Subject: Servo motor for our robot arm kits

Hello,

We sell desktop robot arms to schools and small workshops. We need a digital hobby servo to drive one joint: a position servo in the standard size, with 180 degrees of travel. We expect to take 20,000 a year.

At 7.4 V it must give 35 kg cm (3.43 N m) at stall for a few seconds, and 1.1 N m for as long as the user likes. Unloaded, it should turn 60 degrees in 0.19 s. The usual load is 3.5 kg hung 25 mm from the shaft on a standard horn, and the servo must also survive a stall with that horn on. With the motor held still, we want no more than 1 degree of free play at the horn.

It has to drop into our existing bracket. The opening is 41 x 20.5 mm, with four M4 screws on a 49 x 10 mm pattern. The output axis lies on the long centreline, 10.1 mm from the middle of the pattern. There is 30 mm of room below the plate, and the shaft may end no more than 21 mm above the plate. Our horns have the standard 25-tooth, 5.9 mm spline and an M3 centre screw. Please keep each servo under 85 g, because the arm carries several.

Our controller sends pulses of 500 to 2,500 microseconds. The supply is 5.0 to 7.4 V and gives up to 5 A. We need a lead about 300 mm long, ending in the usual three-way servo plug with 2.54 mm pitch.

The arms work indoors, in rooms up to 30 °C, with ordinary workshop dust but no water.

The maker builds small geared drives. Assembly is by hand, with bench presses, screwdrivers and soldering irons, and no mould may need more than one slide.

Kind regards

## Design

**1. What the loads ask**

The payload asks 3.5 × 9.81 × 0.025 = 0.86 N m, inside the lasting 1.1 N m. Stall at 3.43 N m sizes the teeth and bearings. On a 25 mm horn it also pulls the shaft sideways with 3.43 / 0.025 = 137 N. The four mounting screws lie 25 mm from the middle of their pattern. With the horn pointing outward along the case, the worst screw takes about 137 × 35.1 / (4 × 25) + 137 / 4 = 82 N.

**2. Motor and ratio**

The opening leaves a body of 40.5 × 20 mm. A brushed motor 17 mm across and 19 mm long fits upright in it. Lying down, it would need an angled gear stage.

It is wound for 18,000 rpm at 7.4 V, or 300 turns a second. For 60 degrees in 0.19 s the ratio could be 0.19 × 300 × 6 = 342, before any drag. I take 51/9 × 43/15 × 49/9 × 34/10 = 301, which leaves 12% of the time for drag. The motor alone would stall at 23.6 mN m and 6.2 A. The board's limit of 4.8 A leaves 23.6 × 4.8 / 6.2 = 18.3 mN m, so the train must pass on 3.43 / (0.0183 × 301) = 62% of it. I estimate 72% when greased.

**3. Four meshes in a 20 mm width**

The last mesh carries 3.43 / 0.0085 = 404 N. It gets module 0.5 and a 4.8 mm face. Its wheel is 17.4 mm across, which nearly fills the case and fixes its step at 3.4. The other 88:1 in two steps would need wheels of about 85 teeth, 26 mm across at module 0.3. Three steps fit.

With every gear on its own axis in a row, the train would measure 37.4 mm from motor to output and 54.6 mm over the motor and last wheel. It would cover the mounting holes. So I fold it:

- Gear 1 runs low on the shaft of gear 3, at x = -0.9.
- Gear 2 stands at x = -9.6, almost above the motor at x = -9.9. A post bridges the motor pinion to carry it, and wheel 2 is a hat over that post.
- The output is at x = 10.1.

**4. Teeth sized for a stall**

On the last mesh, force over face and module is 404 / (4.8 × 0.5) = 168 MPa before any tooth-shape factor. That rules out plastic gears. Pinions 1 to 3, wheel 3 and the output gear are 16MnCr5, case-hardened. Wheels 1 and 2 carry little and are 42CrMo4 as sold. The motor pinion is brass.

I estimate 600 MPa at the roots at stall, with 2,200 MPa on the flanks of the last mesh and 2,300 MPa on those of the one before. Case-hardened steel bears about 1,500 MPa lastingly and 1.6 times that, 2,400 MPa, now and then. So the flanks are not yet shown to hold: a full stall of 4.0 N m would bring 2,300 × √(4.0 / 3.43) = 2,480 MPa. The current must be held lower, and repeated stalls tested.

Pinions 2 and 3 are cut on their own shafts. Pinion 2, with nine teeth of module 0.3, has a root of only 2.25 mm, too little to bore for a pin; pinion 3's shaft also carries gear 1. Each compound pinion has its teeth turned down to a spigot, pressed into a broached hole of the same outline. The teeth carry the torque; the press only holds the parts together.

**5. Holding the output shaft**

The gear force is 404 / cos 20° = 430 N. Two 686 ball bearings stand 10.2 mm apart, one inside the wheel's underside and one in the top cover. With the horn's pull added, they carry at most about 410 and 325 N against a static rating of 440 N. Plain bushes at a friction of 0.15 would cost at least 430 × 0.15 × 0.003 = 0.19 N m, some 6% of the stall torque.

Each bearing is pressed in by its outer ring, and its inner ring slides on. No pressing force crosses the balls, and the cover lifts off by hand. The intermediate shafts turn in four phosphor-bronze bushes.

**6. A case that cools, locates and mounts**

- **Middle case:** extruded 6063-T6. It wraps about three quarters of the motor's girth with 0.1 mm of air between, and takes its heat. A plastic wall would insulate it.
- **Gear deck:** an extrusion has no floor, so a separate deck closes it and holds motor, potentiometer and lower shaft seats. At this volume it is die-cast in A380. Bush seats, bearing journal and locating steps are then cut in one holding, which keeps the axes true. Zinc would cast as well but weighs over twice as much.
- **Top cover:** moulded PA6-GF30 with the mounting ears on it. Four feet stand on the deck's milled steps, close across the case and with about 0.05 mm a side lengthwise, so that the plastic can change size.
- **Clamping:** the upper seam stays open by 0.1 mm, so the four case screws clamp the deck and not the case rim.
- **Bottom cover:** moulded PA6-GF30, with ledges for the board.

**7. Sensing and electronics**

A 5 kilohm potentiometer sits under the output gear and reads the output itself, so gear wear does not shift the reading. An acetal coupler joins the two and leaves 0.5 mm of end room, so no axial load reaches the sensor. The potentiometer has no end stop; the controller limits the travel.

One board lies under the motor, whose tags are soldered straight into it. An H-bridge drives the motor, and a comparator limits the current to 4.8 A. A thermistor at the motor's end cap cuts the drive at 90 °C. If the drive came back by itself after cooling, the arm could restart under a hand, so a latch keeps it off until the plug is pulled.

**8. Lead and wires**

The flat 22 AWG lead leaves through a TPE grommet. Its passage is 0.2 mm smaller than the lead, so it takes a pull before the solder pads do. Three thin wires hang from the potentiometer in a loop long enough to plug in outside the case.

**9. How the pieces are made**

- Covers, coupler: moulded with straight-opening tools. The grommet's mould uses the one permitted slide, for the lead's passage.
- Gears: turned and hobbed. Journals, pinion 1's bore and the output gear's bearing seats are ground after hardening.
- Bushes: turned; the two in the plastic cover are knurled.
- Label: die-cut PET film.
- Bought: motor, potentiometer, bearings, O-rings, screws, sensor connector, grease, lead with plug.

**10. Order of assembly and service**

1. Press the motor pinion on, with the shaft's open rear end on an anvil. Press the wheels on their pinions.
2. Fit two bushes and the potentiometer to the deck. Grease it, slide gear 1 in under the post, then bring the motor up from below and drive its two screws from above.
3. Lower the deck into the middle case. Add gear 2, then the output gear with coupler and lower bearing, then gear 3.
4. Fit bushes, O-ring and bearing to the top cover and slide it over the shafts.
5. Solder the lead to the board, plug in the sensor, solder the motor tags, close the bottom, drive four screws and apply the label.

With the screws out and the top cover off, gear 3 lifts out first, then the output gear and gear 2. Gear 1 is trapped under the post, so replacing it means unplugging the sensor, unsoldering the motor's tags from the board and lifting the deck as well.

**11. Check against the brief**

- **Stall torque, 3.43 N m:** to be tested; it needs 62% efficiency, and I expect 72%. A winding at 105 °C has 1.6 ohm instead of 1.2, which leaves 7.4 / 1.6 = 4.6 A and asks 65%. How many seconds it bears is to be measured.
- **Lasting 1.1 N m:** missed while the thermistor cuts at 90 °C. Moving against it gives off an estimated 2.9 W and heats the case by 45 K, to 75 °C in a 30 °C room. That is hot to touch, and the motor's end cap, where the thermistor sits, runs hotter still. Aluminium at 75 °C burns skin, so safety to the touch is missed too. The middle case needs a vented plastic guard, fitted below the plate, and the buyer must first say what room the bracket leaves beside the body. The winding reaches an estimated 105 °C, and the end cap, between the two and warmed further by the guard, can pass 90 °C. The thermistor must therefore cut higher, above what the end cap reaches here and below what the winding bears; both are to be measured.
- **Speed:** to be tested. The motor's free speed gives 301 / (6 × 300) = 0.167 s for 60 degrees, which leaves 12% for drag in the gears and the start from rest. A winding for 16,000 rpm would give 0.188 s and leave only 1%; a lower ratio would heat the motor more.
- **Travel:** the 180 degrees are to be tested; a safe end to them is missed. Gears and sensor turn past 180 degrees; only the controller's firmware, a separate job, ends the travel, and a fault could turn it further. An arm running on can trap a hand, so the output needs a fixed stop just past 180 degrees. Its room beside wheel 3 and its strength have to be worked out: 7.5 mm from the axis, a full stall of 4.0 N m alone presses on it with 4.0 / 0.0075 = 533 N, and stop and teeth must outlast an arrival at full speed as well.
- **Payload:** to be tested with the lasting torque; it asks 0.86 of the 1.1 N m.
- **Stall on a 25 mm horn:** to be tested. At 3.43 N m the lower bearing sees about 410 of 440 N, too close to call: each millimetre that the pull acts higher adds 137 / 10.2 = 13 N, so the buyer must first give the horn's height. At 72% efficiency a full stall would reach 0.0183 × 301 × 0.72 = 4.0 N m and put about 475 N on the lower bearing, so the firmware must hold the current down. On a 10 mm horn the pull is 343 N and the upper bearing would see about 650 N, so shorter horns must not be stalled.
- **Free play, 1 degree:** to be tested. The last mesh gives 0.05 / 8.5 = 0.34 degrees, and I estimate 0.9 in all at the spline; the horn's own fit comes on top. If the sum passes 1 degree, the journals need less play. The sensor tab's 0.02 mm of play can add about 0.4 degrees of position error each way.
- **Bracket and horn:** sizes met without the guard. The body is 40.5 × 20 mm for an opening of 41 × 20.5, 26.7 of 30 mm deep below the plate, and the shaft ends 18.9 of 21 mm above it. The holes lie at 49 × 10 mm, the axis 10.1 mm from their middle, and the spline has 25 teeth at 5.9 mm and an M3 thread. The soft grommet stands 5.2 mm out of one end, so that end must go through the opening first, tilted; this is to be tried on the bracket.
- **Mass under 85 g:** estimated at 70 to 75 g without the lead, which adds about 4 g, and without the guard, perhaps 3 g; to be weighed.
- **Supply and lead:** the lead is met, 300 mm long with a three-way plug at 2.54 mm. Running at 5.0 V and the current are to be tested; a stall, like a reversal, runs at the limit of 4.8 A.
- **Signal:** to be tested, with the firmware.
- **Dust:** to be tested. Shaft and screws have O-rings, but the upper seam's 0.1 mm gap has no gasket and must get one if dust reaches the gears.
- **Hand assembly, one slide:** met as drawn; the steps above take only presses, screwdrivers and soldering irons, and only the grommet's mould has a slide.
- **20,000 a year:** not shown; the assembly time for each servo has to be worked out.

There is no brake, so cutting the supply lets the load fall. A safe descent is missed. A normally closed switch on the board must short the motor whenever the drive is cut; the load then sinks at about 0.86 / (0.0236 × 301) = 12% of the speed that 18,000 rpm gives. Still to be found is a switch that fits the board, bears the heat beside the motor and carries the 6.2 A that a motor shorted at full speed can send through it.

The model that follows does not have the guard, the higher cut, the stop or the switch yet, and its release waits for all four.

design.py (build123d, millimetres) builds the pieces and their assembly, and ends with product, the parts list, where each made piece names the folder of its shop programs. Its other words: bodies: what moves as one, the first standing still; joins: how the copies of a body hold; joints: a tree, each at 0 in the pose drawn; couples: gears, screws, belts and cables; cables: drawn only; order: each copy with the way it comes from, and how far; show: about six seconds of the product at work; yearly: how many are made in a year; spec: the ratings, loads, sizes and flows of such a product; drives: what moves each axis; tools: tool points with their payload; tolerances: datums, sizes and fits that matter, by piece. Part 1 of 2:

FILE: design.py
import math
from collections import namedtuple

from build123d import *


# Case: three shells, one on the other
CASE_L, CASE_W, CASE_R = 40.5, 20, 1
BOTTOM_H, MIDDLE_H, TOP_H = 7.2, 19.4, 12.5
NIP = 0.1  # the upper seam stays open by this, so that the screws clamp the deck between top cover and middle case
MIDDLE_Z = BOTTOM_H
TOP_Z = MIDDLE_Z + MIDDLE_H + NIP
DRAFT = 0.6  # degrees, on both covers
EDGE_R, SMALL_R = 0.4, 0.2
ROOM_R = 0.4  # where the walls meet floor and ceiling
SCREW_DX, SCREW_DY = 35.7, 15.2  # between the case screws
SCREW_HOLE = 2.2
REBATE_L, REBATE_W, REBATE_R = 39.1, 18.6, 1.6  # in the middle case, for the deck and the top cover's feet
FIT = 0.2  # their play in it, across
LIP_REBATE_L, LIP_REBATE_W, LIP_PLAY = 39.4, 18.9, 0.25  # for the bottom cover's lip, and its play across

# Gear train: 51/9 x 43/15 x 49/9 x 34/10 = 301 : 1
# At 3.43 N m the last mesh carries 404 N and the one before it 150 N: 2200 and 2300 MPa on the flanks, and some 600 MPa at the roots,
# in wrought, case-hardened steel. The rated torque gives 1300 and 190 MPa.
Gear = namedtuple("Gear", "module teeth shift addendum", defaults=[1])
PRESSURE_ANGLE = 20
MOTOR_PINION, WHEEL_1 = Gear(0.3, 9, 0.5, 0.85), Gear(0.3, 51, -0.5)
PINION_1, WHEEL_2 = Gear(0.3, 15, 0.75, 0.8), Gear(0.3, 43, -0.75)
PINION_2, WHEEL_3 = Gear(0.3, 9, 0.5, 0.85), Gear(0.3, 49, -0.5)
PINION_3, OUTPUT_WHEEL = Gear(0.5, 10, 0.5, 0.9), Gear(0.5, 34, -0.5, 0.9)
BACKLASH = 0.05  # modules off each tooth; with the journals' play, 0.9 degrees in all at the spline
ROOT_ROUND = 0.45  # modules of each gap's depth that are rounded
PRESS = 0.02  # interference of the bushes in the deck, and of the pinion on the motor's shaft
LIGHT_PRESS = 0.01  # on the tips of each pinion's spigot
BEARING_PRESS, BEARING_SLIP = 0.01, 0.015  # each bearing is pressed by its outer ring, and its inner ring slides on
PLASTIC_PRESS = 0.04  # in the top cover and on the coupler
PLAY = 0.04  # of a journal in its bore; pressing takes up to 0.01 of it
END_FLOAT = 0.2  # of each gear; gears 1 and 3 share theirs
BREAK = 0.1  # chamfer on small turned edges
LEAD_IN = 0.3


def tip_d(gear):
    return gear.module * (gear.teeth + 2 * gear.addendum + 2 * gear.shift)


def root_d(gear):
    return gear.module * (gear.teeth - 2.5 + 2 * gear.shift)


def centres(pinion, wheel):
    return pinion.module * (pinion.teeth + wheel.teeth) / 2


# Axes, all upright and on y = 0
OUTPUT_X = 10.1
CENTRE_X = OUTPUT_X - centres(PINION_3, OUTPUT_WHEEL)  # gears 1 and 3
FAR_X = CENTRE_X - centres(PINION_2, WHEEL_3)  # gear 2
MOTOR_X = CENTRE_X - centres(MOTOR_PINION, WHEEL_1)
TRAVEL = 180

# Bronze bushes, in which the shafts of pinions 2 and 3 turn
Bush = namedtuple("Bush", "bore outside length thrust_d")  # bore: H7; length: in its seat; thrust_d: its flange or nose
DECK_BUSH, CENTRE_BUSH = Bush(2.5, 4, 1.7, 5), Bush(2.5, 5, 3, 4)  # at stall 240 and 330 N; the upper puts 25 MPa on the top cover
POST_BUSH, FAR_BUSH = Bush(2, 4, 2.2, 5), Bush(2, 5, 3, 3)  # at stall 40 and 150 N
THRUST_T = 0.3  # each stands this far out of its seat

# Gear deck, a die casting; its heights count from its underside
DECK_Z, DECK_T, DECK_H = 21.8, 3.2, 4.6  # a plate, with a horseshoe rim at each end
CAST_DRAFT, CAST_STOCK, CAST_R = 2, 0.3, 0.5  # degrees; on faces that are machined; in the corners that stay as cast
TUB_D, RIM_GAP = 15.4, 16.4  # inside each rim; between the two
FOOT_PLAY_L, FOOT_PLAY_W = 0.1, 0.02  # of the top cover's feet on the four milled corner steps: free to swell lengthwise, close across
RECESS_D, RECESS_FLOOR, RECESS_H = 15.9, 1.8, 2.5  # for wheel 1, which slides in from the front, under the post
POST_D, POST_H = 6.3, 8.2  # bridges the motor pinion and carries gear 2
PINION_ROOM_D = 3.9
PILOT_D, PILOT_H = 5, 1  # centres the motor, and likewise the potentiometer
JOURNAL_SHOULDER_H, JOURNAL_BORE = 3.6, 3.2
SMALL_SCREW_D, SMALL_SCREW_PITCH, SMALL_SCREW_L = 1.6, 0.35, 3  # ISO 7045 M1.6 x 3
SMALL_HEAD_D, SMALL_HEAD_H = 3.2, 1.3
MOTOR_SCREW_DY, MOTOR_SCREW_HOLE, MOTOR_SCREW_BORE, MOTOR_SCREW_SEAT = 10, 1.8, 3.5, 1.2
POT_SCREW_DY = 13

# Compound gears: each pinion's teeth are turned down to a spigot, which is pressed into the wheel's broached hole
Compounded = namedtuple("Compounded", "pinion wheel length spigot_d spigot_l pilot_d")
GEAR_1 = Compounded(PINION_1, WHEEL_1, 3, 5, 1.1, 4.5)
GEAR_2 = Compounded(PINION_2, WHEEL_2, 5, 3.1, 1.7, 2.6)
GEAR_3 = Compounded(PINION_3, WHEEL_3, 8.1, 5.7, 2.9, 4.8)
PROUD, SPIGOT_LEAD = 0.1, 0.2  # the spigot stands out of the wheel as its thrust face; its chamfer finds the wheel's teeth
THRUST_NOSE_D, THRUST_NOSE_H = 4.1, 0.3  # on pinion 1: gear 3 stands on it, and it keeps the pinion's teeth below the output wheel's
WHEEL_3_EDGE = 0.2  # chamfer under its tips, which pass the root of the output's neck
CROWN_D, CROWN_BORE, CROWN_H, WHEEL_2_FACE = 9, 7, 6.6, 1.5  # wheel 2 is a hat over the post
GEAR_1_Z = DECK_Z + RECESS_FLOOR + THRUST_T
GEAR_2_Z = DECK_Z + POST_H + THRUST_T
GEAR_3_TOP = GEAR_1_Z + GEAR_1.length + THRUST_NOSE_H + GEAR_3.length
COVER_BUSH_Z = GEAR_3_TOP + END_FLOAT
MOTOR_PINION_L, MOTOR_PINION_Z = 1.6, DECK_Z + 1.9
GREASE_D, GREASE_W, GREASE_T = 12, 3, 0.2

# The ground journals of pinions 2 and 3
Journal = namedtuple("Journal", "bore length root_r lead_in", defaults=[0.2])
POST_JOURNAL, FAR_JOURNAL = Journal(POST_BUSH.bore, 2.4, 0.12), Journal(FAR_BUSH.bore, 3.2, 0.12)
DECK_JOURNAL, CENTRE_JOURNAL = Journal(DECK_BUSH.bore, 2.1, 0.15), Journal(CENTRE_BUSH.bore, 3.2, 0.15)
GEAR_1_JOURNAL = Journal(3, 2.9, 0.3, 0.05)  # gear 1 runs on the shaft of pinion 3, which a stall bends at 400 MPa at the most

# Two open ball bearings 686, of 440 N static rating
# At stall the lower carries 325 N and the upper 105 N; a horn of 25 brings them to 410 and 325 N at the most.
Bearing = namedtuple("Bearing", "bore outside width")
BEARING = Bearing(6, 13, 3.5)
RING_T, CAGE_SUNK = 0.9, 0.2
JOURNAL_D, POCKET_D, SEAT_D = BEARING.bore - BEARING_SLIP, BEARING.outside - BEARING_PRESS, BEARING.outside - PLASTIC_PRESS
RELIEF_D, RELIEF_T = 11.4, 0.3  # behind each bearing, so that only its outer ring lands

# Output gear; its heights count from its underside. It has no stop lug: the controller ends the travel, and the potentiometer turns all round.
OUTPUT_Z = DECK_Z + JOURNAL_SHOULDER_H
OUTPUT_H = 20.2
SPLINE_TEETH, SPLINE_D, SPLINE_ROOT, SPLINE_LAND, SPLINE_L = 25, 5.9, 5.3, 0.12, 4.7  # the 25T spline of standard servo horns
SPLINE_CHAMFER = 0.5
CHIP_GROOVE_D, CHIP_GROOVE_R = 5.2, 0.5  # the spline runs out in it, inside the cover's boss
RUN_OUT_D, RUN_OUT_W = 13.2, 0.4  # for the grinding wheel, at the floor of the bearing's pocket
HORN_SCREW_D, HORN_SCREW_PITCH, HORN_THREAD_L, HORN_HOLE_L = 3, 0.5, 5.5, 7  # M3
HUB_D, HUB_H, OUTPUT_FACE = 14.8, 1.9, 4.8
QUENCH_R = 0.5  # where the neck meets the wheel
NECK_D, NECK_TOP = 6.6, 10  # the upper bearing's shoulder
KEY_Z = BEARING.width + RELIEF_T
KEY_L, KEY_W, KEY_H = 5.6, 3.2, 1.8  # the slot for the coupler
TAB_PLAY, TAB_FLOAT = 0.02, 0.5  # the potentiometer's tab slides in the coupler, with room at its tip and its shoulder
UPPER_BEARING_Z = OUTPUT_Z + NECK_TOP + END_FLOAT

# Top cover; its heights count from the underside of its flanges
FLANGE_L, FLANGE_T, FLANGE_R = 54.6, 2.5, 2
MOUNT_DX, MOUNT_DY, MOUNT_D, MOUNT_SLOT = 49, 10, 4.5, 2.6  # standard servo bracket, M4 screws
RIB_W, RIB_H, RIB_L = 1.5, 2, 6
FIELD_W, FIELD_H, FIELD_SLOPE, FIELD_END, FIELD_R = 16.8, 0.7, 0.5, -17.5, 2.5  # the raised field on the roof
BOSS_D, BOSS_EDGE, BOSS_H, BOSS_FLAT, SHAFT_HOLE = 13.4, 14.5, 14.8, 8, 6.5
TOP_WALL, CEILING = 1.2, 11.5
TOP_PILLAR, SCREW_PILOT, SCREW_PILOT_L = 4.6, 1.7, 11.3
FOOT_H, FOOT_BEND = TOP_Z - DECK_Z - DECK_T, 1.05  # each pillar runs on below the seam, as an angle round its screw, and stands on the deck
WHEEL_ROOM_D, WHEEL_ROOM_H = 18, 6.5  # the walls are eased round the output wheel
SEAT_RING_D, BUSH_BOSS_D, WEB_W = 15.4, 7.6, 4.5
GLAND_D, GLAND_H = 7.6, 1.3  # for the shaft's O-ring, squeezed 19%
LABEL_L, LABEL_W, LABEL_T, LABEL_R, LABEL_X = 10, 15.2, 0.1, 0.8, -7.7

# Middle case, an extruded section
MIDDLE_WALL, CRADLE_D, CRADLE_WALL, CRADLE_MOUTH = 1.3, 17.2, 1.2, 12.4
CRADLE_STOCK = 0.2  # a side, milled out in one holding with the deck's rebate
PORT_D, PORT_BOSS_R, PORT_SLIT, PROFILE_R = 2.3, 2.3, 1.3, 0.4
LOWER_REBATE = 1

# Bottom cover
RELIEF_SIDE, RELIEF_DEPTH, RELIEF_SLOPE = 4.5, 1.1, 0.3  # the corners step back for the screw heads
BOTTOM_WALL, FLOOR, LIP_H, BOTTOM_PILLAR = 1.3, 1.3, 0.9, 4.6
PLINTH_SIDE, PLINTH_H = 5.5, 2.3  # covers each relief from inside
WASHER_GLAND_D, WASHER_GLAND_H = 3.2, 0.4  # for the O-ring under each head, squeezed 20%
LEDGE_L, LEDGE_W, LEDGE_X, END_LEDGE_W = 1.2, 1.4, 9, 5  # carry the board, at both sides and under the grommet

# Grommet and lead
LEAD_Z, WIRE_D = 5, 1.3
COLLAR_W, COLLAR_H, COLLAR_L = 7.2, 4, 1.4
NOSE_W, NOSE_H, NOSE_L = 6.4, 3.2, 3.8
THROAT_W, THROAT_DROP, KEEPER_L = 5.6, 1.4, 1  # in the notch, and behind the wall
KEEPER_NIP = 0.2  # the keeper presses the board on its ledge
LEAD_GRIP = 0.2  # the passage is this much smaller than the lead, and takes a pull off the pads
PLUG_L, PLUG_W, PLUG_T, PLUG_KEY, PLUG_PITCH = 14, 7.9, 2.6, 0.7, 2.54  # JR servo plug

# Board
BOARD_Z, BOARD_T, BOARD_L, BOARD_W, BOARD_R = 2, 0.8, 37, 16.6, 1
BOARD_TOP = BOARD_Z + BOARD_T  # it lies against the motor's end cap
BOARD_NOTCH_X, BOARD_NOTCH_Y = 14.5, 4.3  # the corners clear the pillars
TAG_DY, TAG_D, TAG_HOLE, TAG_L = 12, 1, 1.3, 1.2  # the motor's solder tags
REAR_BOSS_HOLE = 5.5
LEAD_PAD_X, LEAD_PAD_PITCH = 13.6, 2
SOCKET_AT = (11, 5.7)

# Bought units
MOTOR_D, MOTOR_L, MOTOR_CAP_D, MOTOR_CAP_L, MOTOR_BOSS_H, MOTOR_SHAFT, MOTOR_THREAD_L = 17, 19, 16.4, 2.5, 0.8, 1.5, 2.5
POT_D, POT_H, POT_EAR_D, POT_EAR_T, POT_SHAFT, POT_TAB = 9.4, 4.5, 3.6, 0.8, 3, 1.2
POT_LUG_L, POT_LUG_Y, POT_LUG_PITCH, POT_WIRE_D = 2, 3, 2, 0.6
SOCKET_L, SOCKET_W, SOCKET_H, SOCKET_DEPTH, SOCKET_PITCH = 5, 2.9, 4.3, 3, 1  # JST SH, three ways
SENSOR_PLUG_L, SENSOR_PLUG_W, SENSOR_PLUG_H, SENSOR_PLUG_KEY = 4, 1.9, 5, 0.5
CASE_SCREW_D, CASE_SCREW_L, CASE_THREAD_L, CASE_HEAD_D, CASE_HEAD_H = 2, 32, 8, 4, 1.1
SHAFT_RING, SCREW_RING = (6, 1), (2, 0.5)  # O-rings: bore, cord

UP = (Align.CENTER, Align.CENTER, Align.MIN)
DOWN = (Align.CENTER, Align.CENTER, Align.MAX)
OVER = Rot(180, 0, 0)


def polar(radius, degrees):
    return radius * math.cos(math.radians(degrees)), radius * math.sin(math.radians(degrees))


def tooth_gaps(gear, outside=None, inside=None):
    """The gaps between involute teeth, from diameter inside to just past diameter outside. The first tooth lies on +x."""
    alpha, half_pitch = math.radians(PRESSURE_ANGLE), 180 / gear.teeth
    pitch_r = gear.module * gear.teeth / 2
    base_r = pitch_r * math.cos(alpha)
    tip_r, root_r = (outside or tip_d(gear)) / 2 + 0.05 * gear.module, (inside or root_d(gear)) / 2
    thickness = gear.module * (math.pi / 2 + 2 * gear.shift * math.tan(alpha) - BACKLASH)
    flank_r = root_r if inside else root_r + ROOT_ROUND * gear.module
    foot, top = (math.sqrt(max((r / base_r) ** 2 - 1, 0)) for r in (flank_r, tip_r))
    flank = [  # radius, and angle from the gap's middle
        (base_r * math.hypot(1, roll), half_pitch - math.degrees(thickness / (2 * pitch_r) + math.tan(alpha) - alpha - roll + math.atan(roll)))
        for roll in (foot + (top - foot) * math.sqrt(k / 4) for k in range(5))
    ]
    with BuildSketch() as gap:
        with BuildLine():
            for side in (-1, 1):
                points = [polar(r, side * angle) for r, angle in flank]
                for arc in (points[:3], points[2:]) if gear.teeth < 20 else (points[::2],):
                    ThreePointArc(*arc)
            ThreePointArc(*[polar(tip_r, side * flank[-1][1]) for side in (-1, 0, 1)])
            ThreePointArc(polar(flank[0][0], -flank[0][1]), (root_r, 0), polar(*flank[0]))
        make_face()
    with BuildSketch() as gaps:
        with PolarLocations(0, gear.teeth, half_pitch):
            add(gap.sketch)
    return gaps.sketch


def spigot_hole(gear):
    """The broached hole in a wheel: its pinion's turned-down teeth, tight on their tips and size on size on their flanks."""
    with BuildSketch() as hole:
        Circle((gear.spigot_d - LIGHT_PRESS) / 2)
        add(tooth_gaps(gear.pinion, gear.spigot_d, gear.pilot_d), mode=Mode.SUBTRACT)
    return hole.sketch


def spline_outline():
    """Corners of the output's serration."""
    tip, root = (math.degrees(SPLINE_LAND / d) for d in (SPLINE_D, SPLINE_ROOT))
    pitch = 360 / SPLINE_TEETH
    tooth = [(SPLINE_D, -tip), (SPLINE_D, tip), (SPLINE_ROOT, pitch / 2 - root), (SPLINE_ROOT, pitch / 2 + root)]
    return [polar(d / 2, k * pitch + angle) for k in range(SPLINE_TEETH) for d, angle in tooth]


def spline_grooves():
    with BuildSketch() as grooves:
        Circle(SPLINE_D)
        Polygon(*spline_outline(), align=None, mode=Mode.SUBTRACT)
    return grooves.sketch


def section(points):
    """Half the section of a round piece, from (radius, height) points."""
    with BuildSketch(Plane.XZ) as half:
        Polygon(*points, align=None)
    return half.sketch


def rim_at(part, d, z):
    """The circular edge of diameter d at height z."""
    return [e for e in part.edges().filter_by(GeomType.CIRCLE) if math.dist((2 * e.radius, e.arc_center.Z), (d, z)) < 0.01]


def cover_room(wall, pillar, depth):
    """The drafted room in a cover, from its mouth up; its four corners are filled for the case screws."""
    length, width = CASE_L - 2 * wall, CASE_W - 2 * wall
    with BuildPart() as room:
        with BuildSketch() as mouth:
            Rectangle(length, width)
            with GridLocations(CASE_L, CASE_W, 2, 2):
                RectangleRounded(2 * pillar, 2 * pillar, pillar / 2, mode=Mode.SUBTRACT)
            fillet([v for v in mouth.vertices() if abs(v.X) > length / 2 - 0.01 or abs(v.Y) > width / 2 - 0.01], ROOM_R + 2 * BREAK)
        extrude(amount=depth)
        draft(room.faces().sort_by(Axis.Z)[1:-1], Plane.XY, DRAFT)
        fillet(room.faces().sort_by(Axis.Z)[-1].edges(), ROOM_R)
    return room.part


def flanges():
    """Both flanges as one plate, with their slotted holes and rounded upper edges."""
    with BuildPart() as plate:
        with BuildSketch():
            RectangleRounded(FLANGE_L, CASE_W, FLANGE_R)
        extrude(amount=FLANGE_T, taper=DRAFT)
        with BuildSketch():
            with GridLocations(MOUNT_DX, MOUNT_DY, 2, 2):
                Circle(MOUNT_D / 2)
            with GridLocations(MOUNT_DX + MOUNT_D, MOUNT_DY, 2, 2):
                Rectangle(MOUNT_D, MOUNT_SLOT)
        extrude(amount=FLANGE_T, mode=Mode.SUBTRACT)
        fillet(plate.edges().group_by(Axis.Z)[-1], SMALL_R)
    return plate.part


def flange_blends():
    """The blend at each flange's root, which runs on round the corners of the body."""
    with BuildPart() as blends:
        with BuildSketch():
            RectangleRounded(CASE_L, CASE_W, CASE_R)
        extrude(amount=2 * FLANGE_T, taper=DRAFT)
        Box(CASE_L + 3 * EDGE_R, CASE_W + 3 * EDGE_R, FLANGE_T, align=UP)
        fillet(blends.faces().filter_by(Plane.XY).sort_by(Axis.Z)[1].inner_wires()[0].edges(), EDGE_R)
        Box(FLANGE_L, CASE_W - 3 * SMALL_R, 2 * FLANGE_T, align=UP, mode=Mode.INTERSECT)
    return blends.part


def flange_ribs():
    """A wedge on each flange, blended into it along both sides."""
    with BuildPart() as ribs:
        with BuildSketch(Plane.YZ) as across:
            Rectangle(RIB_W, FLANGE_T + RIB_H, align=(Align.CENTER, Align.MIN))
            Rectangle(RIB_W + 3 * SMALL_R, FLANGE_T, align=(Align.CENTER, Align.MIN))
            fillet(across.vertices().group_by(Axis.Y)[1].sort_by(Axis.X)[1:3], SMALL_R)
        extrude(amount=FLANGE_L / 2, both=True)
        with BuildSketch(Plane.XZ):
            root, tip = CASE_L / 2 - EDGE_R, CASE_L / 2 + RIB_L
            Polygon((root, FLANGE_T / 2), (tip, FLANGE_T / 2), (tip, FLANGE_T), (root, FLANGE_T + RIB_H), align=None)
            mirror(about=Plane.YZ)
        extrude(amount=RIB_W, both=True, mode=Mode.INTERSECT)
    return ribs.part


def screw_notches(radius):
    """The four corners, cut away round the case screws."""
    with BuildSketch() as notches:
        with GridLocations(CASE_L, CASE_W, 2, 2):
            RectangleRounded(CASE_L - SCREW_DX + 2 * radius, CASE_W - SCREW_DY + 2 * radius, radius)
    return notches.sketch


def cover_feet():
    """The four pillars below the seam, each with a lead-in on the faces that the deck locates."""
    with BuildPart() as pillar:
        with BuildSketch():
            RectangleRounded(2 * TOP_PILLAR, 2 * TOP_PILLAR, TOP_PILLAR / 2)
        extrude(amount=-FOOT_H, taper=DRAFT)
        chamfer(pillar.edges().group_by(Axis.Z)[0], 2 * BREAK)
    with BuildPart() as feet:
        with GridLocations(CASE_L, CASE_W, 2, 2):
            add(pillar.part)
        with BuildSketch():
            RectangleRounded(REBATE_L - FIT, REBATE_W - FIT, REBATE_R)
        extrude(amount=-FOOT_H, taper=2 * DRAFT, mode=Mode.INTERSECT)
        with BuildSketch():
            add(screw_notches(FOOT_BEND))
            with Locations((OUTPUT_X, 0)):
                Circle(WHEEL_ROOM_D / 2)
        extrude(amount=-FOOT_H, mode=Mode.SUBTRACT)
    return feet.part


def make_top_cover():
    lean = math.tan(math.radians(DRAFT))
    boss_z, seat_top = COVER_BUSH_Z + THRUST_T - TOP_Z, UPPER_BEARING_Z + BEARING.width - TOP_Z
    output_axis = Axis((OUTPUT_X, 0, 0), (0, 0, 1))
    with BuildPart() as cover:
        with BuildSketch():
            RectangleRounded(CASE_L, CASE_W, CASE_R)
        extrude(amount=TOP_H, taper=DRAFT)
        fillet(cover.edges().group_by(Axis.Z)[-1], EDGE_R)

        # Raised field and shaft boss, each blended into what it stands on
        with BuildSketch(Plane.XY.offset(TOP_H)):
            with BuildLine():
                half = FIELD_W / 2
                FilletPolyline((OUTPUT_X, half), (FIELD_END, half), (FIELD_END, -half), (OUTPUT_X, -half), radius=FIELD_R)
                CenterArc((OUTPUT_X, 0), half, -90, 180)
            make_face()
        extrude(amount=FIELD_H, taper=math.degrees(math.atan(FIELD_SLOPE / FIELD_H)))
        roof, field = cover.faces().filter_by(Plane.XY).sort_by(Axis.Z)[-2:]
        fillet([*roof.inner_wires()[0].edges(), *field.edges()], EDGE_R)
        boss = section([(0, TOP_H), (BOSS_D / 2, TOP_H), (BOSS_D / 2 - 0.05, BOSS_EDGE - 0.2), (BOSS_D / 2 - 0.3, BOSS_EDGE), (BOSS_FLAT / 2, BOSS_H), (0, BOSS_H)])
        revolve(Pos(OUTPUT_X, 0) * boss, output_axis)
        fillet(cover.faces().filter_by(Plane.XY).sort_by(Axis.Z)[-2].inner_wires()[0].edges(), EDGE_R)

        add(flanges())
        add(flange_blends())
        add(flange_ribs())

        # Gear room, with the bearing's seat and the bosses for two bushes
        add(cover_room(TOP_WALL, TOP_PILLAR, CEILING), mode=Mode.SUBTRACT)
        room_r = WHEEL_ROOM_D / 2
        eased = section([(0, 0), (room_r, 0), (room_r - WHEEL_ROOM_H * lean, WHEEL_ROOM_H), (room_r - 1, WHEEL_ROOM_H + 1), (0, WHEEL_ROOM_H + 1)])
        revolve(Pos(OUTPUT_X, 0) * eased, output_axis, mode=Mode.SUBTRACT)
        with BuildSketch(Plane.XY.offset(boss_z)):
            with Locations((OUTPUT_X, 0)):
                Circle(SEAT_RING_D / 2)
            with Locations((CENTRE_X, 0), (FAR_X, 0)):
                Circle(BUSH_BOSS_D / 2)
            with Locations(((OUTPUT_X + FAR_X) / 2, 0)):
                Rectangle(OUTPUT_X - FAR_X, WEB_W)
        extrude(amount=CEILING - boss_z)
        seat_r, relief_top = SEAT_D / 2, seat_top + RELIEF_T
        bore = section([
            (0, boss_z), (seat_r + LEAD_IN, boss_z), (seat_r, boss_z + LEAD_IN), (seat_r, seat_top), (RELIEF_D / 2, seat_top), (RELIEF_D / 2, relief_top),
            (GLAND_D / 2 + BREAK, relief_top), (GLAND_D / 2, relief_top + BREAK),
            (GLAND_D / 2, seat_top + GLAND_H), (SHAFT_HOLE / 2, seat_top + GLAND_H), (SHAFT_HOLE / 2, BOSS_H), (0, BOSS_H),
        ])
        revolve(Pos(OUTPUT_X, 0) * bore, output_axis, mode=Mode.SUBTRACT)
        for x, bush in ((CENTRE_X, CENTRE_BUSH), (FAR_X, FAR_BUSH)):
            with Locations((x, 0, boss_z)):
                Cylinder(bush.outside / 2, bush.length, align=UP, mode=Mode.SUBTRACT)
                Cone(bush.outside / 2 + 2 * BREAK, bush.outside / 2 - BREAK, 3 * BREAK, align=UP, mode=Mode.SUBTRACT)

        # Feet, and the holes in which the case screws form their threads
        add(cover_feet())
        with GridLocations(SCREW_DX, SCREW_DY, 2, 2):
            Cone(SCREW_PILOT / 2, SCREW_PILOT / 2 - SCREW_PILOT_L * lean, SCREW_PILOT_L, align=UP, mode=Mode.SUBTRACT)
            Cone(CASE_SCREW_D / 2, SCREW_PILOT / 2 - BREAK, LEAD_IN, align=UP, mode=Mode.SUBTRACT)
    return cover.part


def middle_section():
    """The extruded section: a cradle round the motor, a room for the electronics and four open screw ports."""
    with BuildSketch() as profile:
        RectangleRounded(CASE_L, CASE_W, CASE_R)
        with BuildSketch(mode=Mode.SUBTRACT) as room:
            with Locations((MOTOR_X, 0)):
                Rectangle(CASE_L / 2 - MIDDLE_WALL - MOTOR_X, CASE_W - 2 * MIDDLE_WALL, align=(Align.MIN, Align.CENTER))
                Circle(CRADLE_D / 2 + CRADLE_WALL, mode=Mode.SUBTRACT)
            for side in (-1, 1):
                with Locations((SCREW_DX / 2, side * SCREW_DY / 2)):
                    Circle(PORT_BOSS_R, mode=Mode.SUBTRACT)
                    Circle(PORT_D / 2)
                    Rectangle(2 * PORT_BOSS_R, PORT_SLIT, rotation=180 + side * 45, align=(Align.MIN, Align.CENTER))
            corners = [v for v in room.vertices() if v.X < 0 or abs(abs(v.Y) - CASE_W / 2 + MIDDLE_WALL) < 0.01 or abs(v.X - CASE_L / 2 + MIDDLE_WALL) < 0.01]
            fillet(corners, PROFILE_R)
        with Locations((MOTOR_X, 0)):
            Circle(CRADLE_D / 2 - CRADLE_STOCK, mode=Mode.SUBTRACT)
            Rectangle(MOTOR_X + SCREW_DX / 2, CRADLE_MOUTH, align=(Align.MAX, Align.CENTER), mode=Mode.SUBTRACT)
        with Locations((-SCREW_DX / 2, 0)):
            SlotCenterToCenter(SCREW_DY, PORT_D, rotation=90, mode=Mode.SUBTRACT)
        fillet([v for v in profile.vertices() if abs(abs(v.Y) - CRADLE_MOUTH / 2) < 0.01 and v.X < MOTOR_X], PROFILE_R)
    return profile.sketch


def make_middle_case():
    with BuildPart() as case:
        extrude(middle_section(), amount=MIDDLE_H)
        with Locations((MOTOR_X, 0)):
            Hole(CRADLE_D / 2)
        with BuildSketch():  # for the bottom cover's lip
            RectangleRounded(LIP_REBATE_L, LIP_REBATE_W, REBATE_R)
        extrude(amount=LOWER_REBATE, mode=Mode.SUBTRACT)
        with BuildSketch(Plane.XY.offset(DECK_Z - MIDDLE_Z)):  # for the deck
            RectangleRounded(REBATE_L, REBATE_W, REBATE_R)
        extrude(amount=MIDDLE_H, mode=Mode.SUBTRACT)
    return case.part


def grommet_notch(length):
    """Open to the seam, from the inside of the end wall outward."""
    with BuildPart() as notch:
        with BuildSketch(Plane.YZ.offset(CASE_L / 2 - BOTTOM_WALL - LEAD_IN)):
            foot, mouth = THROAT_W / 2, THROAT_W / 2 + BREAK
            Polygon((-foot, LEAD_Z - THROAT_DROP), (foot, LEAD_Z - THROAT_DROP), (mouth, BOTTOM_H + LIP_H), (-mouth, BOTTOM_H + LIP_H), align=None)
        extrude(amount=length)
    return notch.part


def make_bottom_cover():
    with BuildPart() as cover:
        with BuildSketch(Plane.XY.offset(BOTTOM_H)):
            RectangleRounded(CASE_L, CASE_W, CASE_R)
        extrude(amount=-BOTTOM_H, taper=DRAFT)
        fillet(cover.edges().group_by(Axis.Z)[0], EDGE_R)
        with BuildPart(mode=Mode.PRIVATE) as relief:
            for z, side in ((0, RELIEF_SIDE + RELIEF_SLOPE), (RELIEF_DEPTH, RELIEF_SIDE)):
                with BuildSketch(Plane.XY.offset(z)):
                    RectangleRounded(2 * side, 2 * side, side - RELIEF_SIDE + CASE_HEAD_D / 2)
            loft(ruled=True)
        with GridLocations(CASE_L, CASE_W, 2, 2):
            add(relief.part, mode=Mode.SUBTRACT)
        seats = cover.edges().filter_by_position(Axis.Z, RELIEF_DEPTH - 0.01, RELIEF_DEPTH + 0.01)
        fillet([e for e in seats if abs(e.center().X) > CASE_L / 2 - CASE_R / 2 or abs(e.center().Y) > CASE_W / 2 - CASE_R / 2], EDGE_R)

        # Lip, room, ledges for the board and the notch for the grommet
        with BuildSketch(Plane.XY.offset(BOTTOM_H)):
            RectangleRounded(LIP_REBATE_L - LIP_PLAY, LIP_REBATE_W - LIP_PLAY, REBATE_R)
        extrude(amount=LIP_H, taper=2)
        with Locations(Location((0, 0, BOTTOM_H + LIP_H), (180, 0, 0))):
            add(cover_room(BOTTOM_WALL, BOTTOM_PILLAR, BOTTOM_H + LIP_H - FLOOR), mode=Mode.SUBTRACT)
        with BuildSketch(Plane.XY.offset(FLOOR)):
            with GridLocations(CASE_L, CASE_W, 2, 2):
                RectangleRounded(2 * PLINTH_SIDE, 2 * PLINTH_SIDE, PLINTH_SIDE / 2)
            with GridLocations(SCREW_DX, SCREW_DY, 2, 2):
                Circle(CASE_HEAD_D / 2 - EDGE_R, mode=Mode.SUBTRACT)
            Rectangle(CASE_L - BOTTOM_WALL, CASE_W - BOTTOM_WALL, mode=Mode.INTERSECT)
        extrude(amount=PLINTH_H - FLOOR)
        with Locations((LEDGE_X, 0, FLOOR)):
            with GridLocations(0, CASE_W - 2 * BOTTOM_WALL - LEDGE_W + EDGE_R, 1, 2):
                Box(LEDGE_L, LEDGE_W + EDGE_R, BOARD_Z - FLOOR, align=UP)
        with Locations((CASE_L / 2 - BOTTOM_WALL - (LEDGE_W - EDGE_R) / 2, 0, FLOOR)):
            Box(LEDGE_W + EDGE_R, END_LEDGE_W, BOARD_Z - FLOOR, align=UP)
        add(grommet_notch(2 * BOTTOM_WALL), mode=Mode.SUBTRACT)
        with Locations((0, 0, RELIEF_DEPTH)):
            with GridLocations(SCREW_DX, SCREW_DY, 2, 2):
                Cone(SCREW_HOLE / 2, SCREW_HOLE / 2 + BREAK, BOTTOM_H, align=UP, mode=Mode.SUBTRACT)
                Cylinder(WASHER_GLAND_D / 2, WASHER_GLAND_H, align=UP, mode=Mode.SUBTRACT)
    return cover.part


def corner_steps(stock=0):
    """The deck's four corners, where the top cover's feet stand."""
    with BuildSketch() as steps:
        with GridLocations(CASE_L, CASE_W, 2, 2):
            RectangleRounded(2 * (TOP_PILLAR - stock) + FOOT_PLAY_L, 2 * (TOP_PILLAR - stock) + FOOT_PLAY_W, TOP_PILLAR / 2 - stock)
    return steps.sketch


def recess_outline(stock=0):
    """Round wheel 1, and open to the front."""
    with BuildSketch() as recess:
        with Locations((CENTRE_X, -CASE_W / 2)):
            SlotCenterToCenter(CASE_W, RECESS_D - 2 * stock, rotation=90)
    return recess.sketch


def cast_boss(d, top):
    """A drafted boss on the deck's plate, rounded into it, with stock on its top."""
    height = top + CAST_STOCK - DECK_T
    with BuildPart() as boss:
        Cone(d / 2, d / 2 - height * math.tan(math.radians(CAST_DRAFT)), height, align=UP)
        Cone(d / 2 + CAST_R + 2 * BREAK, d / 2 + CAST_R + BREAK, DECK_T - RECESS_FLOOR, align=DOWN)
        fillet(rim_at(boss, d, 0), CAST_R)
    return boss.part


def deck_casting():
    """The deck as it leaves the die, with stock on its underside, steps, recess, post and journal."""
    with BuildPart() as tub:
        with BuildSketch(Plane.XY.offset(DECK_H)):
            with Locations(((OUTPUT_X + FAR_X) / 2, 0)):
                SlotCenterToCenter(OUTPUT_X - FAR_X, TUB_D)
        extrude(amount=DECK_T - DECK_H, taper=CAST_DRAFT)
        fillet(tub.edges().group_by(Axis.Z)[0], CAST_R)
    with BuildPart() as gap:
        with BuildSketch(Plane.XY.offset(DECK_H)):
            with Locations((CENTRE_X, 0)):
                Rectangle(RIM_GAP, 2 * CASE_W)
        extrude(amount=DECK_T - DECK_H, taper=CAST_DRAFT)
        fillet(gap.edges().group_by(Axis.Z)[0].filter_by(Axis.Y), CAST_R)
    with BuildPart() as deck:
        with BuildSketch(Plane.XY.offset(-CAST_STOCK)) as outline:
            Rectangle(REBATE_L - FIT, REBATE_W - FIT)
            add(screw_notches(SCREW_HOLE / 2), mode=Mode.SUBTRACT)
            fillet([v for v in outline.vertices() if abs(v.X) > SCREW_DX / 2 + BREAK or abs(v.Y) > SCREW_DY / 2 + BREAK], CAST_R)
        extrude(amount=CAST_STOCK + DECK_H)
        draft(deck.faces().sort_by(Axis.Z)[1:-1], Plane.XY.offset(-CAST_STOCK), CAST_DRAFT / 2)
        add([tub.part, gap.part], mode=Mode.SUBTRACT)
        extrude(Pos(Z=DECK_H) * corner_steps(CAST_STOCK), amount=DECK_T + CAST_STOCK - DECK_H, taper=CAST_DRAFT, mode=Mode.SUBTRACT)
        extrude(Pos(Z=DECK_T) * recess_outline(2 * CAST_STOCK), amount=RECESS_FLOOR + CAST_STOCK - DECK_T, taper=CAST_DRAFT, mode=Mode.SUBTRACT)
        with Locations((FAR_X, 0, DECK_T)):
            add(cast_boss(POST_D, POST_H))
        with Locations((OUTPUT_X, 0, DECK_T)):
            add(cast_boss(JOURNAL_D + 4 * CAST_STOCK, JOURNAL_SHOULDER_H + BEARING.width))
    return deck.part


def make_gear_deck():
    journal_top, room_top = JOURNAL_SHOULDER_H + BEARING.width, RECESS_FLOOR + RECESS_H
    with BuildPart() as deck:
        add(deck_casting())
        Box(CASE_L, CASE_W, POST_H, align=UP, mode=Mode.INTERSECT)
        extrude(Pos(Z=DECK_T) * corner_steps(), amount=DECK_H, mode=Mode.SUBTRACT)
        extrude(Pos(Z=RECESS_FLOOR) * recess_outline(), amount=RECESS_H, mode=Mode.SUBTRACT)

        # The lower bearing's journal, on its shoulder
        around = section([
            (JOURNAL_D / 2, JOURNAL_SHOULDER_H), (JOURNAL_D, JOURNAL_SHOULDER_H), (JOURNAL_D, POST_H), (0, POST_H),
            (0, journal_top), (JOURNAL_D / 2 - LEAD_IN, journal_top), (JOURNAL_D / 2, journal_top - LEAD_IN),
        ])
        revolve(Pos(OUTPUT_X, 0) * around, Axis((OUTPUT_X, 0, 0), (0, 0, 1)), mode=Mode.SUBTRACT)

        # Seats on the four axes
        for x, bush, top in ((FAR_X, POST_BUSH, POST_H), (CENTRE_X, DECK_BUSH, RECESS_FLOOR)):
            with Locations((x, 0, top)):
                CounterSinkHole(bush.outside / 2, bush.outside / 2 + BREAK, top, 90)
        with Locations((OUTPUT_X, 0)):
            Hole(JOURNAL_BORE / 2)
        with Locations((MOTOR_X, 0)):
            Cylinder(PINION_ROOM_D / 2, room_top - LEAD_IN, align=UP, mode=Mode.SUBTRACT)
        with Locations((MOTOR_X, 0), (OUTPUT_X, 0)):
            Cylinder(PILOT_D / 2, PILOT_H, align=UP, mode=Mode.SUBTRACT)
            Cone(PILOT_D / 2 + 2 * BREAK, PILOT_D / 2 - BREAK, 3 * BREAK, align=UP, mode=Mode.SUBTRACT)

        # Holes for the screws of motor and potentiometer
        with Locations((MOTOR_X, 0, DECK_T)):
            with GridLocations(0, MOTOR_SCREW_DY, 1, 2):
                CounterBoreHole(MOTOR_SCREW_HOLE / 2, MOTOR_SCREW_BORE / 2, DECK_T - MOTOR_SCREW_SEAT)
        with Locations((OUTPUT_X, 0)):
            with GridLocations(0, POT_SCREW_DY, 1, 2):
                Hole(SMALL_SCREW_D / 2)
    return deck.part


def make_output_gear():
    wheel_r, wheel_top, seat_r = tip_d(OUTPUT_WHEEL) / 2, HUB_H + OUTPUT_FACE, JOURNAL_D / 2
    pocket_r, spline_z, edge = POCKET_D / 2, OUTPUT_H - SPLINE_L, 2 * BREAK
    with BuildPart() as gear:
        revolve(section([
            (0, KEY_Z), (RELIEF_D / 2, KEY_Z), (RELIEF_D / 2, BEARING.width), (RUN_OUT_D / 2, BEARING.width),
            (RUN_OUT_D / 2, BEARING.width - RUN_OUT_W), (pocket_r, BEARING.width - RUN_OUT_W), (pocket_r, edge), (pocket_r + edge, 0),
            (HUB_D / 2, 0), (HUB_D / 2, HUB_H), (wheel_r - edge, HUB_H), (wheel_r, HUB_H + edge), (wheel_r, wheel_top - edge), (wheel_r - edge, wheel_top),
            (NECK_D / 2, wheel_top), (NECK_D / 2, NECK_TOP), (seat_r, NECK_TOP), (seat_r, OUTPUT_H - SPLINE_CHAMFER), (seat_r - SPLINE_CHAMFER, OUTPUT_H), (0, OUTPUT_H),
        ]), Axis.Z)
        fillet(rim_at(gear, NECK_D, wheel_top), QUENCH_R)
        with Locations((0, 0, spline_z)):
            Torus(CHIP_GROOVE_D / 2 + CHIP_GROOVE_R, CHIP_GROOVE_R, mode=Mode.SUBTRACT)
        extrude(Pos(Z=HUB_H) * tooth_gaps(OUTPUT_WHEEL), amount=OUTPUT_FACE, mode=Mode.SUBTRACT)
        extrude(Pos(Z=spline_z) * spline_grooves(), amount=SPLINE_L, mode=Mode.SUBTRACT)
        with Locations((0, 0, OUTPUT_H)):
            CounterSinkHole(HORN_SCREW_D / 2, HORN_SCREW_D / 2 + edge, HORN_HOLE_L, 90)
        with BuildSketch(Plane.XY.offset(KEY_Z)):
            SlotOverall(KEY_L, KEY_W)
        extrude(amount=KEY_H, mode=Mode.SUBTRACT)
    return gear.part


def pinion(gear):
    """The toothed part of a compound gear's pinion, standing on its spigot."""
    spigot_r, tip_r = gear.spigot_d / 2, tip_d(gear.pinion) / 2
    with BuildPart() as part:
        revolve(section([
            (0, 0), (spigot_r - SPIGOT_LEAD, 0), (spigot_r, SPIGOT_LEAD), (spigot_r, gear.spigot_l), (tip_r, gear.spigot_l),
            (tip_r, gear.length - BREAK), (tip_r - BREAK, gear.length), (0, gear.length),
        ]), Axis.Z)
        extrude(tooth_gaps(gear.pinion), amount=gear.length, mode=Mode.SUBTRACT)
    return part.part


def journal(sizes):
    """A journal, standing on its rounded root."""
    with BuildPart() as part:
        Cylinder((sizes.bore - PLAY) / 2, sizes.length, align=UP)
        chamfer(part.edges().sort_by(Axis.Z)[-1], sizes.lead_in)
        Cylinder(sizes.bore, sizes.root_r, align=DOWN)
        fillet(rim_at(part, sizes.bore - PLAY, 0), sizes.root_r)
        split(bisect_by=Plane.XY)
    return part.part


def flat_wheel(gear, edge=0):
    with BuildPart() as part:
        Cylinder(tip_d(gear.wheel) / 2, gear.spigot_l - PROUD, align=UP)
        if edge:
            chamfer(part.edges().sort_by(Axis.Z)[-1], edge)
        extrude(tooth_gaps(gear.wheel), amount=gear.spigot_l, mode=Mode.SUBTRACT)
        extrude(spigot_hole(gear), amount=gear.spigot_l, mode=Mode.SUBTRACT)
        with Locations((0, 0, gear.spigot_l - PROUD)):
            Cone(gear.pilot_d / 2 - BREAK, gear.pilot_d / 2 + SPIGOT_LEAD, SPIGOT_LEAD + BREAK, align=DOWN, mode=Mode.SUBTRACT)
    return part.part


def make_pinion_1():
    with BuildPart() as part:
        add(pinion(GEAR_1))
        with Locations((0, 0, GEAR_1.length)):
            Cylinder(THRUST_NOSE_D / 2, THRUST_NOSE_H, align=UP)
        with Locations((0, 0, GEAR_1.length + THRUST_NOSE_H)):
            CounterSinkHole(GEAR_1_JOURNAL.bore / 2, GEAR_1_JOURNAL.bore / 2 + GEAR_1_JOURNAL.root_r, GEAR_1.length + THRUST_NOSE_H, 90)
    return part.part


def make_pinion_2():
    """Cut on its shaft, which turns in the post and in the top cover."""
    with BuildPart() as part:
        add(pinion(GEAR_2))
        with Locations(OVER):
            add(journal(POST_JOURNAL))
        with Locations((0, 0, GEAR_2.length)):
            add(journal(FAR_JOURNAL))
    return part.part


def make_pinion_3():
    """Cut on its shaft, which turns in the top cover and in the deck, and carries gear 1."""
    with BuildPart() as part:
        add(pinion(GEAR_3))
        with Locations(OVER):
            add(journal(CENTRE_JOURNAL))
        with Locations((0, 0, GEAR_3.length)):
            add(journal(GEAR_1_JOURNAL))
        with Locations((0, 0, GEAR_3.length + GEAR_1_JOURNAL.length)):
            add(journal(DECK_JOURNAL))
    return part.part


def make_wheel_1():
    return flat_wheel(GEAR_1)


def make_wheel_2():
    with BuildPart() as wheel:
        Cylinder(CROWN_D / 2, CROWN_H, align=UP)
        chamfer(wheel.edges().sort_by(Axis.Z)[-1], 2 * BREAK)
        Cylinder(tip_d(WHEEL_2) / 2, WHEEL_2_FACE, align=UP)
        extrude(tooth_gaps(WHEEL_2), amount=WHEEL_2_FACE, mode=Mode.SUBTRACT)
        Cylinder(CROWN_BORE / 2, CROWN_H - GEAR_2.spigot_l + PROUD, align=UP, mode=Mode.SUBTRACT)
        extrude(spigot_hole(GEAR_2), amount=CROWN_H, mode=Mode.SUBTRACT)
    return wheel.part


def make_wheel_3():
    return flat_wheel(GEAR_3, WHEEL_3_EDGE)


def make_motor_pinion():
    with BuildPart() as part:
        Cylinder(tip_d(MOTOR_PINION) / 2, MOTOR_PINION_L, align=UP)
        chamfer(part.edges().filter_by(GeomType.CIRCLE), BREAK)
        extrude(tooth_gaps(MOTOR_PINION), amount=MOTOR_PINION_L, mode=Mode.SUBTRACT)
        Hole((MOTOR_SHAFT - PRESS) / 2)
    return part.part


def flanged_bush(bush):
    """It is pressed into the deck up to its flange."""
    with BuildPart() as part:
        Cylinder((bush.outside + PRESS) / 2, bush.length, align=DOWN)
        chamfer(part.edges().sort_by(Axis.Z)[0], 2 * BREAK)
        Cylinder(bush.thrust_d / 2, THRUST_T, align=UP)
        with Locations((0, 0, THRUST_T)):
            CounterSinkHole(bush.bore / 2, bush.bore / 2 + BREAK, THRUST_T + bush.length, 90)
    return part.part


def make_deck_bush():
    return flanged_bush(DECK_BUSH)


def make_post_bush():
    return flanged_bush(POST_BUSH)


def cover_bush(bush):
    """It stands on its thrust nose, and is pressed to the floor of its seat."""
    # Its outside is knurled, and is drawn plain
    with BuildPart() as part:
        with Locations((0, 0, THRUST_T)):
            Cylinder((bush.outside + PLASTIC_PRESS) / 2, bush.length, align=UP)
        chamfer(part.edges().sort_by(Axis.Z)[-1], 2 * BREAK)
        Cylinder(bush.thrust_d / 2, THRUST_T, align=UP)
        with Locations(OVER):
            CounterSinkHole(bush.bore / 2, bush.bore / 2 + 2 * BREAK, THRUST_T + bush.length, 90)
    return part.part


def make_centre_bush():
    return cover_bush(CENTRE_BUSH)


def make_far_bush():
    return cover_bush(FAR_BUSH)


def make_coupler():
    with BuildPart() as coupler:
        with BuildSketch():
            SlotOverall(KEY_L + PLASTIC_PRESS, KEY_W + PLASTIC_PRESS)
        extrude(amount=KEY_H)
        chamfer(coupler.edges().group_by(Axis.Z)[-1], 2 * BREAK)
        Box(POT_SHAFT + FIT, POT_TAB + TAB_PLAY, KEY_H, align=UP, mode=Mode.SUBTRACT)
        chamfer(coupler.faces().sort_by(Axis.Z)[0].inner_wires()[0].edges(), LEAD_IN)
    return coupler.part


def make_grommet():
    """Its origin is where the lead's middle crosses the outside of the case."""
    with BuildPart() as grommet:
        with BuildSketch(Plane.YZ):
            RectangleRounded(COLLAR_W, COLLAR_H, EDGE_R)
        extrude(amount=COLLAR_L)
        fillet(grommet.edges().filter_by(Plane.YZ), LEAD_IN)
        with BuildSketch(Plane.YZ.offset(COLLAR_L)):
            RectangleRounded(NOSE_W, NOSE_H, EDGE_R + BREAK)
        extrude(amount=NOSE_L, taper=1)
        fillet(grommet.faces().sort_by(Axis.X)[-1].edges(), LEAD_IN)
        with Locations((0, 0, -THROAT_DROP)):
            Box(BOTTOM_WALL + BREAK, THROAT_W, THROAT_DROP + BOTTOM_H - LEAD_Z, align=(Align.MAX, Align.CENTER, Align.MIN))
        with BuildSketch(Plane.YZ.offset(-BOTTOM_WALL - BREAK)):  # the keeper, behind the wall
            RectangleRounded(COLLAR_W, 2 * (LEAD_Z - BOARD_TOP + KEEPER_NIP), EDGE_R)
        extrude(amount=-KEEPER_L)
        with BuildSketch(Plane.YZ):
            SlotOverall(3 * WIRE_D - LEAD_GRIP, WIRE_D - LEAD_GRIP)
        extrude(amount=COLLAR_L + NOSE_L, both=True, mode=Mode.SUBTRACT)
    return grommet.part


def make_label():
    with BuildPart() as label:
        with BuildSketch():
            RectangleRounded(LABEL_L, LABEL_W, LABEL_R)
        extrude(amount=LABEL_T)
    return label.part


MOTOR_TAGS = [(MOTOR_X, side * TAG_DY / 2) for side in (1, -1)]
LEAD_PADS = [(LEAD_PAD_X, k * LEAD_PAD_PITCH) for k in (-1, 0, 1)]  # ground, supply, signal


def board_outline():
    with BuildSketch() as outline:
        Rectangle(BOARD_L, 2 * BOARD_NOTCH_Y)
        Rectangle(2 * BOARD_NOTCH_X, BOARD_W)
        fillet(outline.vertices(), BOARD_R)
    return outline.sketch


def make_board():
    with BuildPart() as board:
        extrude(board_outline(), amount=BOARD_T)
        with Locations(*MOTOR_TAGS):
            Hole(TAG_HOLE / 2)
        with Locations((MOTOR_X, 0)):
            Hole(REAR_BOSS_HOLE / 2)
    return board.part


def make_motor_can():
    with BuildPart() as can:
        Cylinder(MOTOR_D / 2, MOTOR_L - MOTOR_CAP_L, align=DOWN)
        fillet(can.edges().sort_by(Axis.Z)[-1], 2 * EDGE_R)
        Cylinder(MOTOR_CAP_D / 2, MOTOR_L, align=DOWN)
        Cylinder(PILOT_D / 2, MOTOR_BOSS_H, align=UP)
        with Locations((0, 0, -MOTOR_L)):
            Cylinder(PILOT_D / 2, MOTOR_BOSS_H / 2, align=DOWN)
            with GridLocations(0, TAG_DY, 1, 2):
                Cylinder(TAG_D / 2, TAG_L, align=DOWN)
        Hole((MOTOR_SHAFT + PLAY) / 2)
        with GridLocations(0, MOTOR_SCREW_DY, 1, 2):
            Cylinder(SMALL_SCREW_D / 2, MOTOR_THREAD_L, align=DOWN, mode=Mode.SUBTRACT)
    return can.part


def make_motor_shaft():
    """Its rear end lies open, and stands on the anvil while the pinion is pressed on."""
    with BuildPart() as shaft:
        with Locations((0, 0, -MOTOR_L - MOTOR_BOSS_H / 2)):
            Cylinder(MOTOR_SHAFT / 2, MOTOR_L + MOTOR_BOSS_H / 2 + MOTOR_PINION_Z - DECK_Z + MOTOR_PINION_L, align=UP)
        chamfer(shaft.edges().sort_by(Axis.Z)[-1], BREAK)
    return shaft.part

def make_potentiometer_body():
    with BuildPart() as body:
        Cylinder(POT_D / 2, POT_H, align=DOWN)
        with BuildSketch():
            SlotCenterToCenter(POT_SCREW_DY, POT_EAR_D, rotation=90)
        extrude(amount=-POT_EAR_T)
        Cylinder(PILOT_D / 2, PILOT_H - 2 * BREAK, align=UP)
        with Locations((0, POT_LUG_Y, -POT_H)):
            with GridLocations(POT_LUG_PITCH, 0, 3, 1):
                Box(1, 0.4, POT_LUG_L, align=DOWN)
        with Locations((0, 0, PILOT_H)):
            Cylinder((POT_SHAFT + PLAY) / 2, POT_H + BREAK, align=DOWN, mode=Mode.SUBTRACT)
        with GridLocations(0, POT_SCREW_DY, 1, 2):
            Hole(MOTOR_SCREW_HOLE / 2)
    return body.part


def make_potentiometer_shaft():
    shoulder = JOURNAL_SHOULDER_H + KEY_Z - TAB_FLOAT
    with BuildPart() as shaft:
        with Locations((0, 0, PILOT_H - POT_H)):
            Cylinder(POT_SHAFT / 2, POT_H - PILOT_H + shoulder + KEY_H, align=UP)
        with Locations((0, 0, shoulder)):
            with GridLocations(0, POT_TAB + POT_SHAFT, 1, 2):
                Box(POT_SHAFT, POT_SHAFT, KEY_H, align=UP, mode=Mode.SUBTRACT)
        chamfer(shaft.edges().group_by(Axis.Z)[-1], 2 * BREAK)
    return shaft.part


def sensor_plug_outline(grip=0):
    """Two bevelled corners key the plug in its socket."""
    with BuildSketch() as outline:
        Rectangle(SENSOR_PLUG_L + grip, SENSOR_PLUG_W + grip)
        chamfer(outline.vertices().group_by(Axis.Y)[-1], SENSOR_PLUG_KEY)
    return outline.sketch


def make_sensor_socket():
    with BuildPart() as socket:
        Box(SOCKET_L, SOCKET_W, SOCKET_H, align=UP)
        extrude(Pos(Z=SOCKET_H) * sensor_plug_outline(), amount=-SOCKET_DEPTH, mode=Mode.SUBTRACT)
        chamfer(socket.faces().sort_by(Axis.Z)[-1].inner_wires()[0].edges(), 2 * BREAK)
    return socket.part


def make_sensor_plug():
    with BuildPart() as plug:
        extrude(sensor_plug_outline(PRESS), amount=SOCKET_DEPTH)
        with Locations((0, 0, SOCKET_DEPTH)):
            Box(SOCKET_L, SOCKET_W, SENSOR_PLUG_H - SOCKET_DEPTH, align=UP)
    return plug.part


def make_grease():
    # It is spread over all teeth and journals, and is drawn as the film under wheel 1
    with BuildPart() as film:
        Cylinder(GREASE_D / 2, GREASE_T, align=UP)
        Hole(GREASE_D / 2 - GREASE_W)
    return film.part


def inner_ring(bearing):
    with BuildPart() as ring:
        Cylinder(bearing.bore / 2 + RING_T, bearing.width, align=UP)
        Hole(bearing.bore / 2)
        chamfer(rim_at(ring, bearing.bore, 0) + rim_at(ring, bearing.bore, bearing.width), BREAK)
    return ring.part


def outer_ring(bearing):
    # The balls and their cage are drawn as one band inside it
    with BuildPart() as ring:
        Cylinder(bearing.outside / 2, bearing.width, align=UP)
        chamfer(ring.edges().filter_by(GeomType.CIRCLE), BREAK)
        Hole(bearing.bore / 2 + RING_T + PLAY / 2)
        with Locations((0, 0, 0), (0, 0, bearing.width)):
            Cylinder(bearing.outside / 2 - RING_T, 2 * CAGE_SUNK, mode=Mode.SUBTRACT)
    return ring.part


def pan_screw(d, length, head_d, head_h):
    with BuildPart() as screw:
        Cylinder(head_d / 2, head_h, align=UP)
        fillet(screw.edges().sort_by(Axis.Z)[-1], 0.5 * head_h)
        Cylinder(d / 2, length, align=DOWN)
        chamfer(screw.edges().sort_by(Axis.Z)[0], d / 8)
        with BuildSketch(Plane.XY.offset(head_h)):
            Rectangle(d, d / 4)
            Rectangle(d / 4, d)
        extrude(amount=-0.7 * head_h, mode=Mode.SUBTRACT)
    return screw.part


def o_ring(bore, cord):
    with BuildPart() as ring:
        Torus((bore + cord) / 2, cord / 2)
    return ring.part


def make_plug():
    with BuildPart() as plug:
        Box(PLUG_L, PLUG_W, PLUG_T, align=(Align.MIN, Align.CENTER, Align.MIN))
        chamfer(plug.edges().filter_by(Axis.X).group_by(Axis.Z)[0], PLUG_KEY)
        with GridLocations(0, PLUG_PITCH, 1, 3) as ways:
            places = [way.position.Y for way in ways]
        with Locations(*[(PLUG_L, y, PLUG_T / 2) for y in places]):  # sockets for square pins of 0.64
            Box(PLUG_L, 1, 1, mode=Mode.SUBTRACT)
        with Locations(*[(0.6 * PLUG_L, y, PLUG_T) for y in places]):  # windows of the contacts' latches
            Box(3, 1.5, 0.8, mode=Mode.SUBTRACT)
    return plug.part


def meshed(gear, turn, side, mate):
    """The turn at which mate, lying at angle side from a gear so turned, meets a tooth with a gap."""
    return (gear.teeth * (side - turn) + mate.teeth * (side + 180) - 180) % 360 / mate.teeth


TURN_3 = meshed(OUTPUT_WHEEL, 0, 180, PINION_3)
TURN_2 = meshed(WHEEL_3, TURN_3, 180, PINION_2)
TURN_1 = meshed(WHEEL_2, TURN_2, 0, PINION_1)
TURN_MOTOR = meshed(WHEEL_1, TURN_1, 180, MOTOR_PINION)
CORNERS = [(x * SCREW_DX / 2, y * SCREW_DY / 2) for x in (-1, 1) for y in (-1, 1)]
PLUG_AT = (68, 2, 0)

if __name__ == "__main__":
    small_screw = pan_screw(SMALL_SCREW_D, SMALL_SCREW_L, SMALL_HEAD_D, SMALL_HEAD_H)
    case_screw, screw_ring = pan_screw(CASE_SCREW_D, CASE_SCREW_L, CASE_HEAD_D, CASE_HEAD_H), o_ring(*SCREW_RING)
    assembly = Compound(children=[
        Location((0, 0, 0)) * make_bottom_cover(),  # Bottom cover-1
        Location((0, 0, MIDDLE_Z)) * make_middle_case(),  # Middle case-1
        Location((0, 0, TOP_Z)) * make_top_cover(),  # Top cover-1
        Location((LABEL_X, 0, TOP_Z + TOP_H + FIELD_H)) * make_label(),  # Label-1
        Location((0, 0, DECK_Z)) * make_gear_deck(),  # Gear deck-1
        Location((CENTRE_X, 0, DECK_Z + RECESS_FLOOR)) * make_deck_bush(),  # Deck bush-1
        Location((FAR_X, 0, DECK_Z + POST_H)) * make_post_bush(),  # Post bush-1
        Location((CENTRE_X, 0, DECK_Z + RECESS_FLOOR)) * make_grease(),  # Grease-1
        Location((CENTRE_X, 0, COVER_BUSH_Z)) * make_centre_bush(),  # Centre bush-1
        Location((FAR_X, 0, COVER_BUSH_Z)) * make_far_bush(),  # Far bush-1
        Location((MOTOR_X, 0, DECK_Z)) * make_motor_can(),  # Motor can-1
        Location((MOTOR_X, 0, DECK_Z)) * make_motor_shaft(),  # Motor shaft-1
        Location((MOTOR_X, 0, MOTOR_PINION_Z), TURN_MOTOR) * make_motor_pinion(),  # Motor pinion-1
        Location((CENTRE_X, 0, GEAR_1_Z), TURN_1) * make_pinion_1(),  # Pinion 1-1
        Location((CENTRE_X, 0, GEAR_1_Z + PROUD), TURN_1) * make_wheel_1(),  # Wheel 1-1
        Location((FAR_X, 0, GEAR_2_Z), TURN_2) * make_pinion_2(),  # Pinion 2-1
        Location((FAR_X, 0, GEAR_2_Z + GEAR_2.spigot_l - CROWN_H), TURN_2) * make_wheel_2(),  # Wheel 2-1
        Location((CENTRE_X, 0, GEAR_3_TOP), TURN_3) * OVER * make_pinion_3(),  # Pinion 3-1
        Location((CENTRE_X, 0, GEAR_3_TOP - PROUD), TURN_3) * OVER * make_wheel_3(),  # Wheel 3-1
        Location((OUTPUT_X, 0, OUTPUT_Z)) * make_output_gear(),  # Output gear-1
        Location((OUTPUT_X, 0, OUTPUT_Z)) * inner_ring(BEARING),  # Lower bearing inner ring-1
        Location((OUTPUT_X, 0, OUTPUT_Z)) * outer_ring(BEARING),  # Lower bearing outer ring-1
        Location((OUTPUT_X, 0, UPPER_BEARING_Z)) * inner_ring(BEARING),  # Upper bearing inner ring-1
        Location((OUTPUT_X, 0, UPPER_BEARING_Z)) * outer_ring(BEARING),  # Upper bearing outer ring-1
        Location((OUTPUT_X, 0, UPPER_BEARING_Z + BEARING.width + GLAND_H - SHAFT_RING[1] / 2)) * o_ring(*SHAFT_RING),  # Shaft O-ring-1
        Location((OUTPUT_X, 0, OUTPUT_Z + KEY_Z)) * make_coupler(),  # Coupler-1
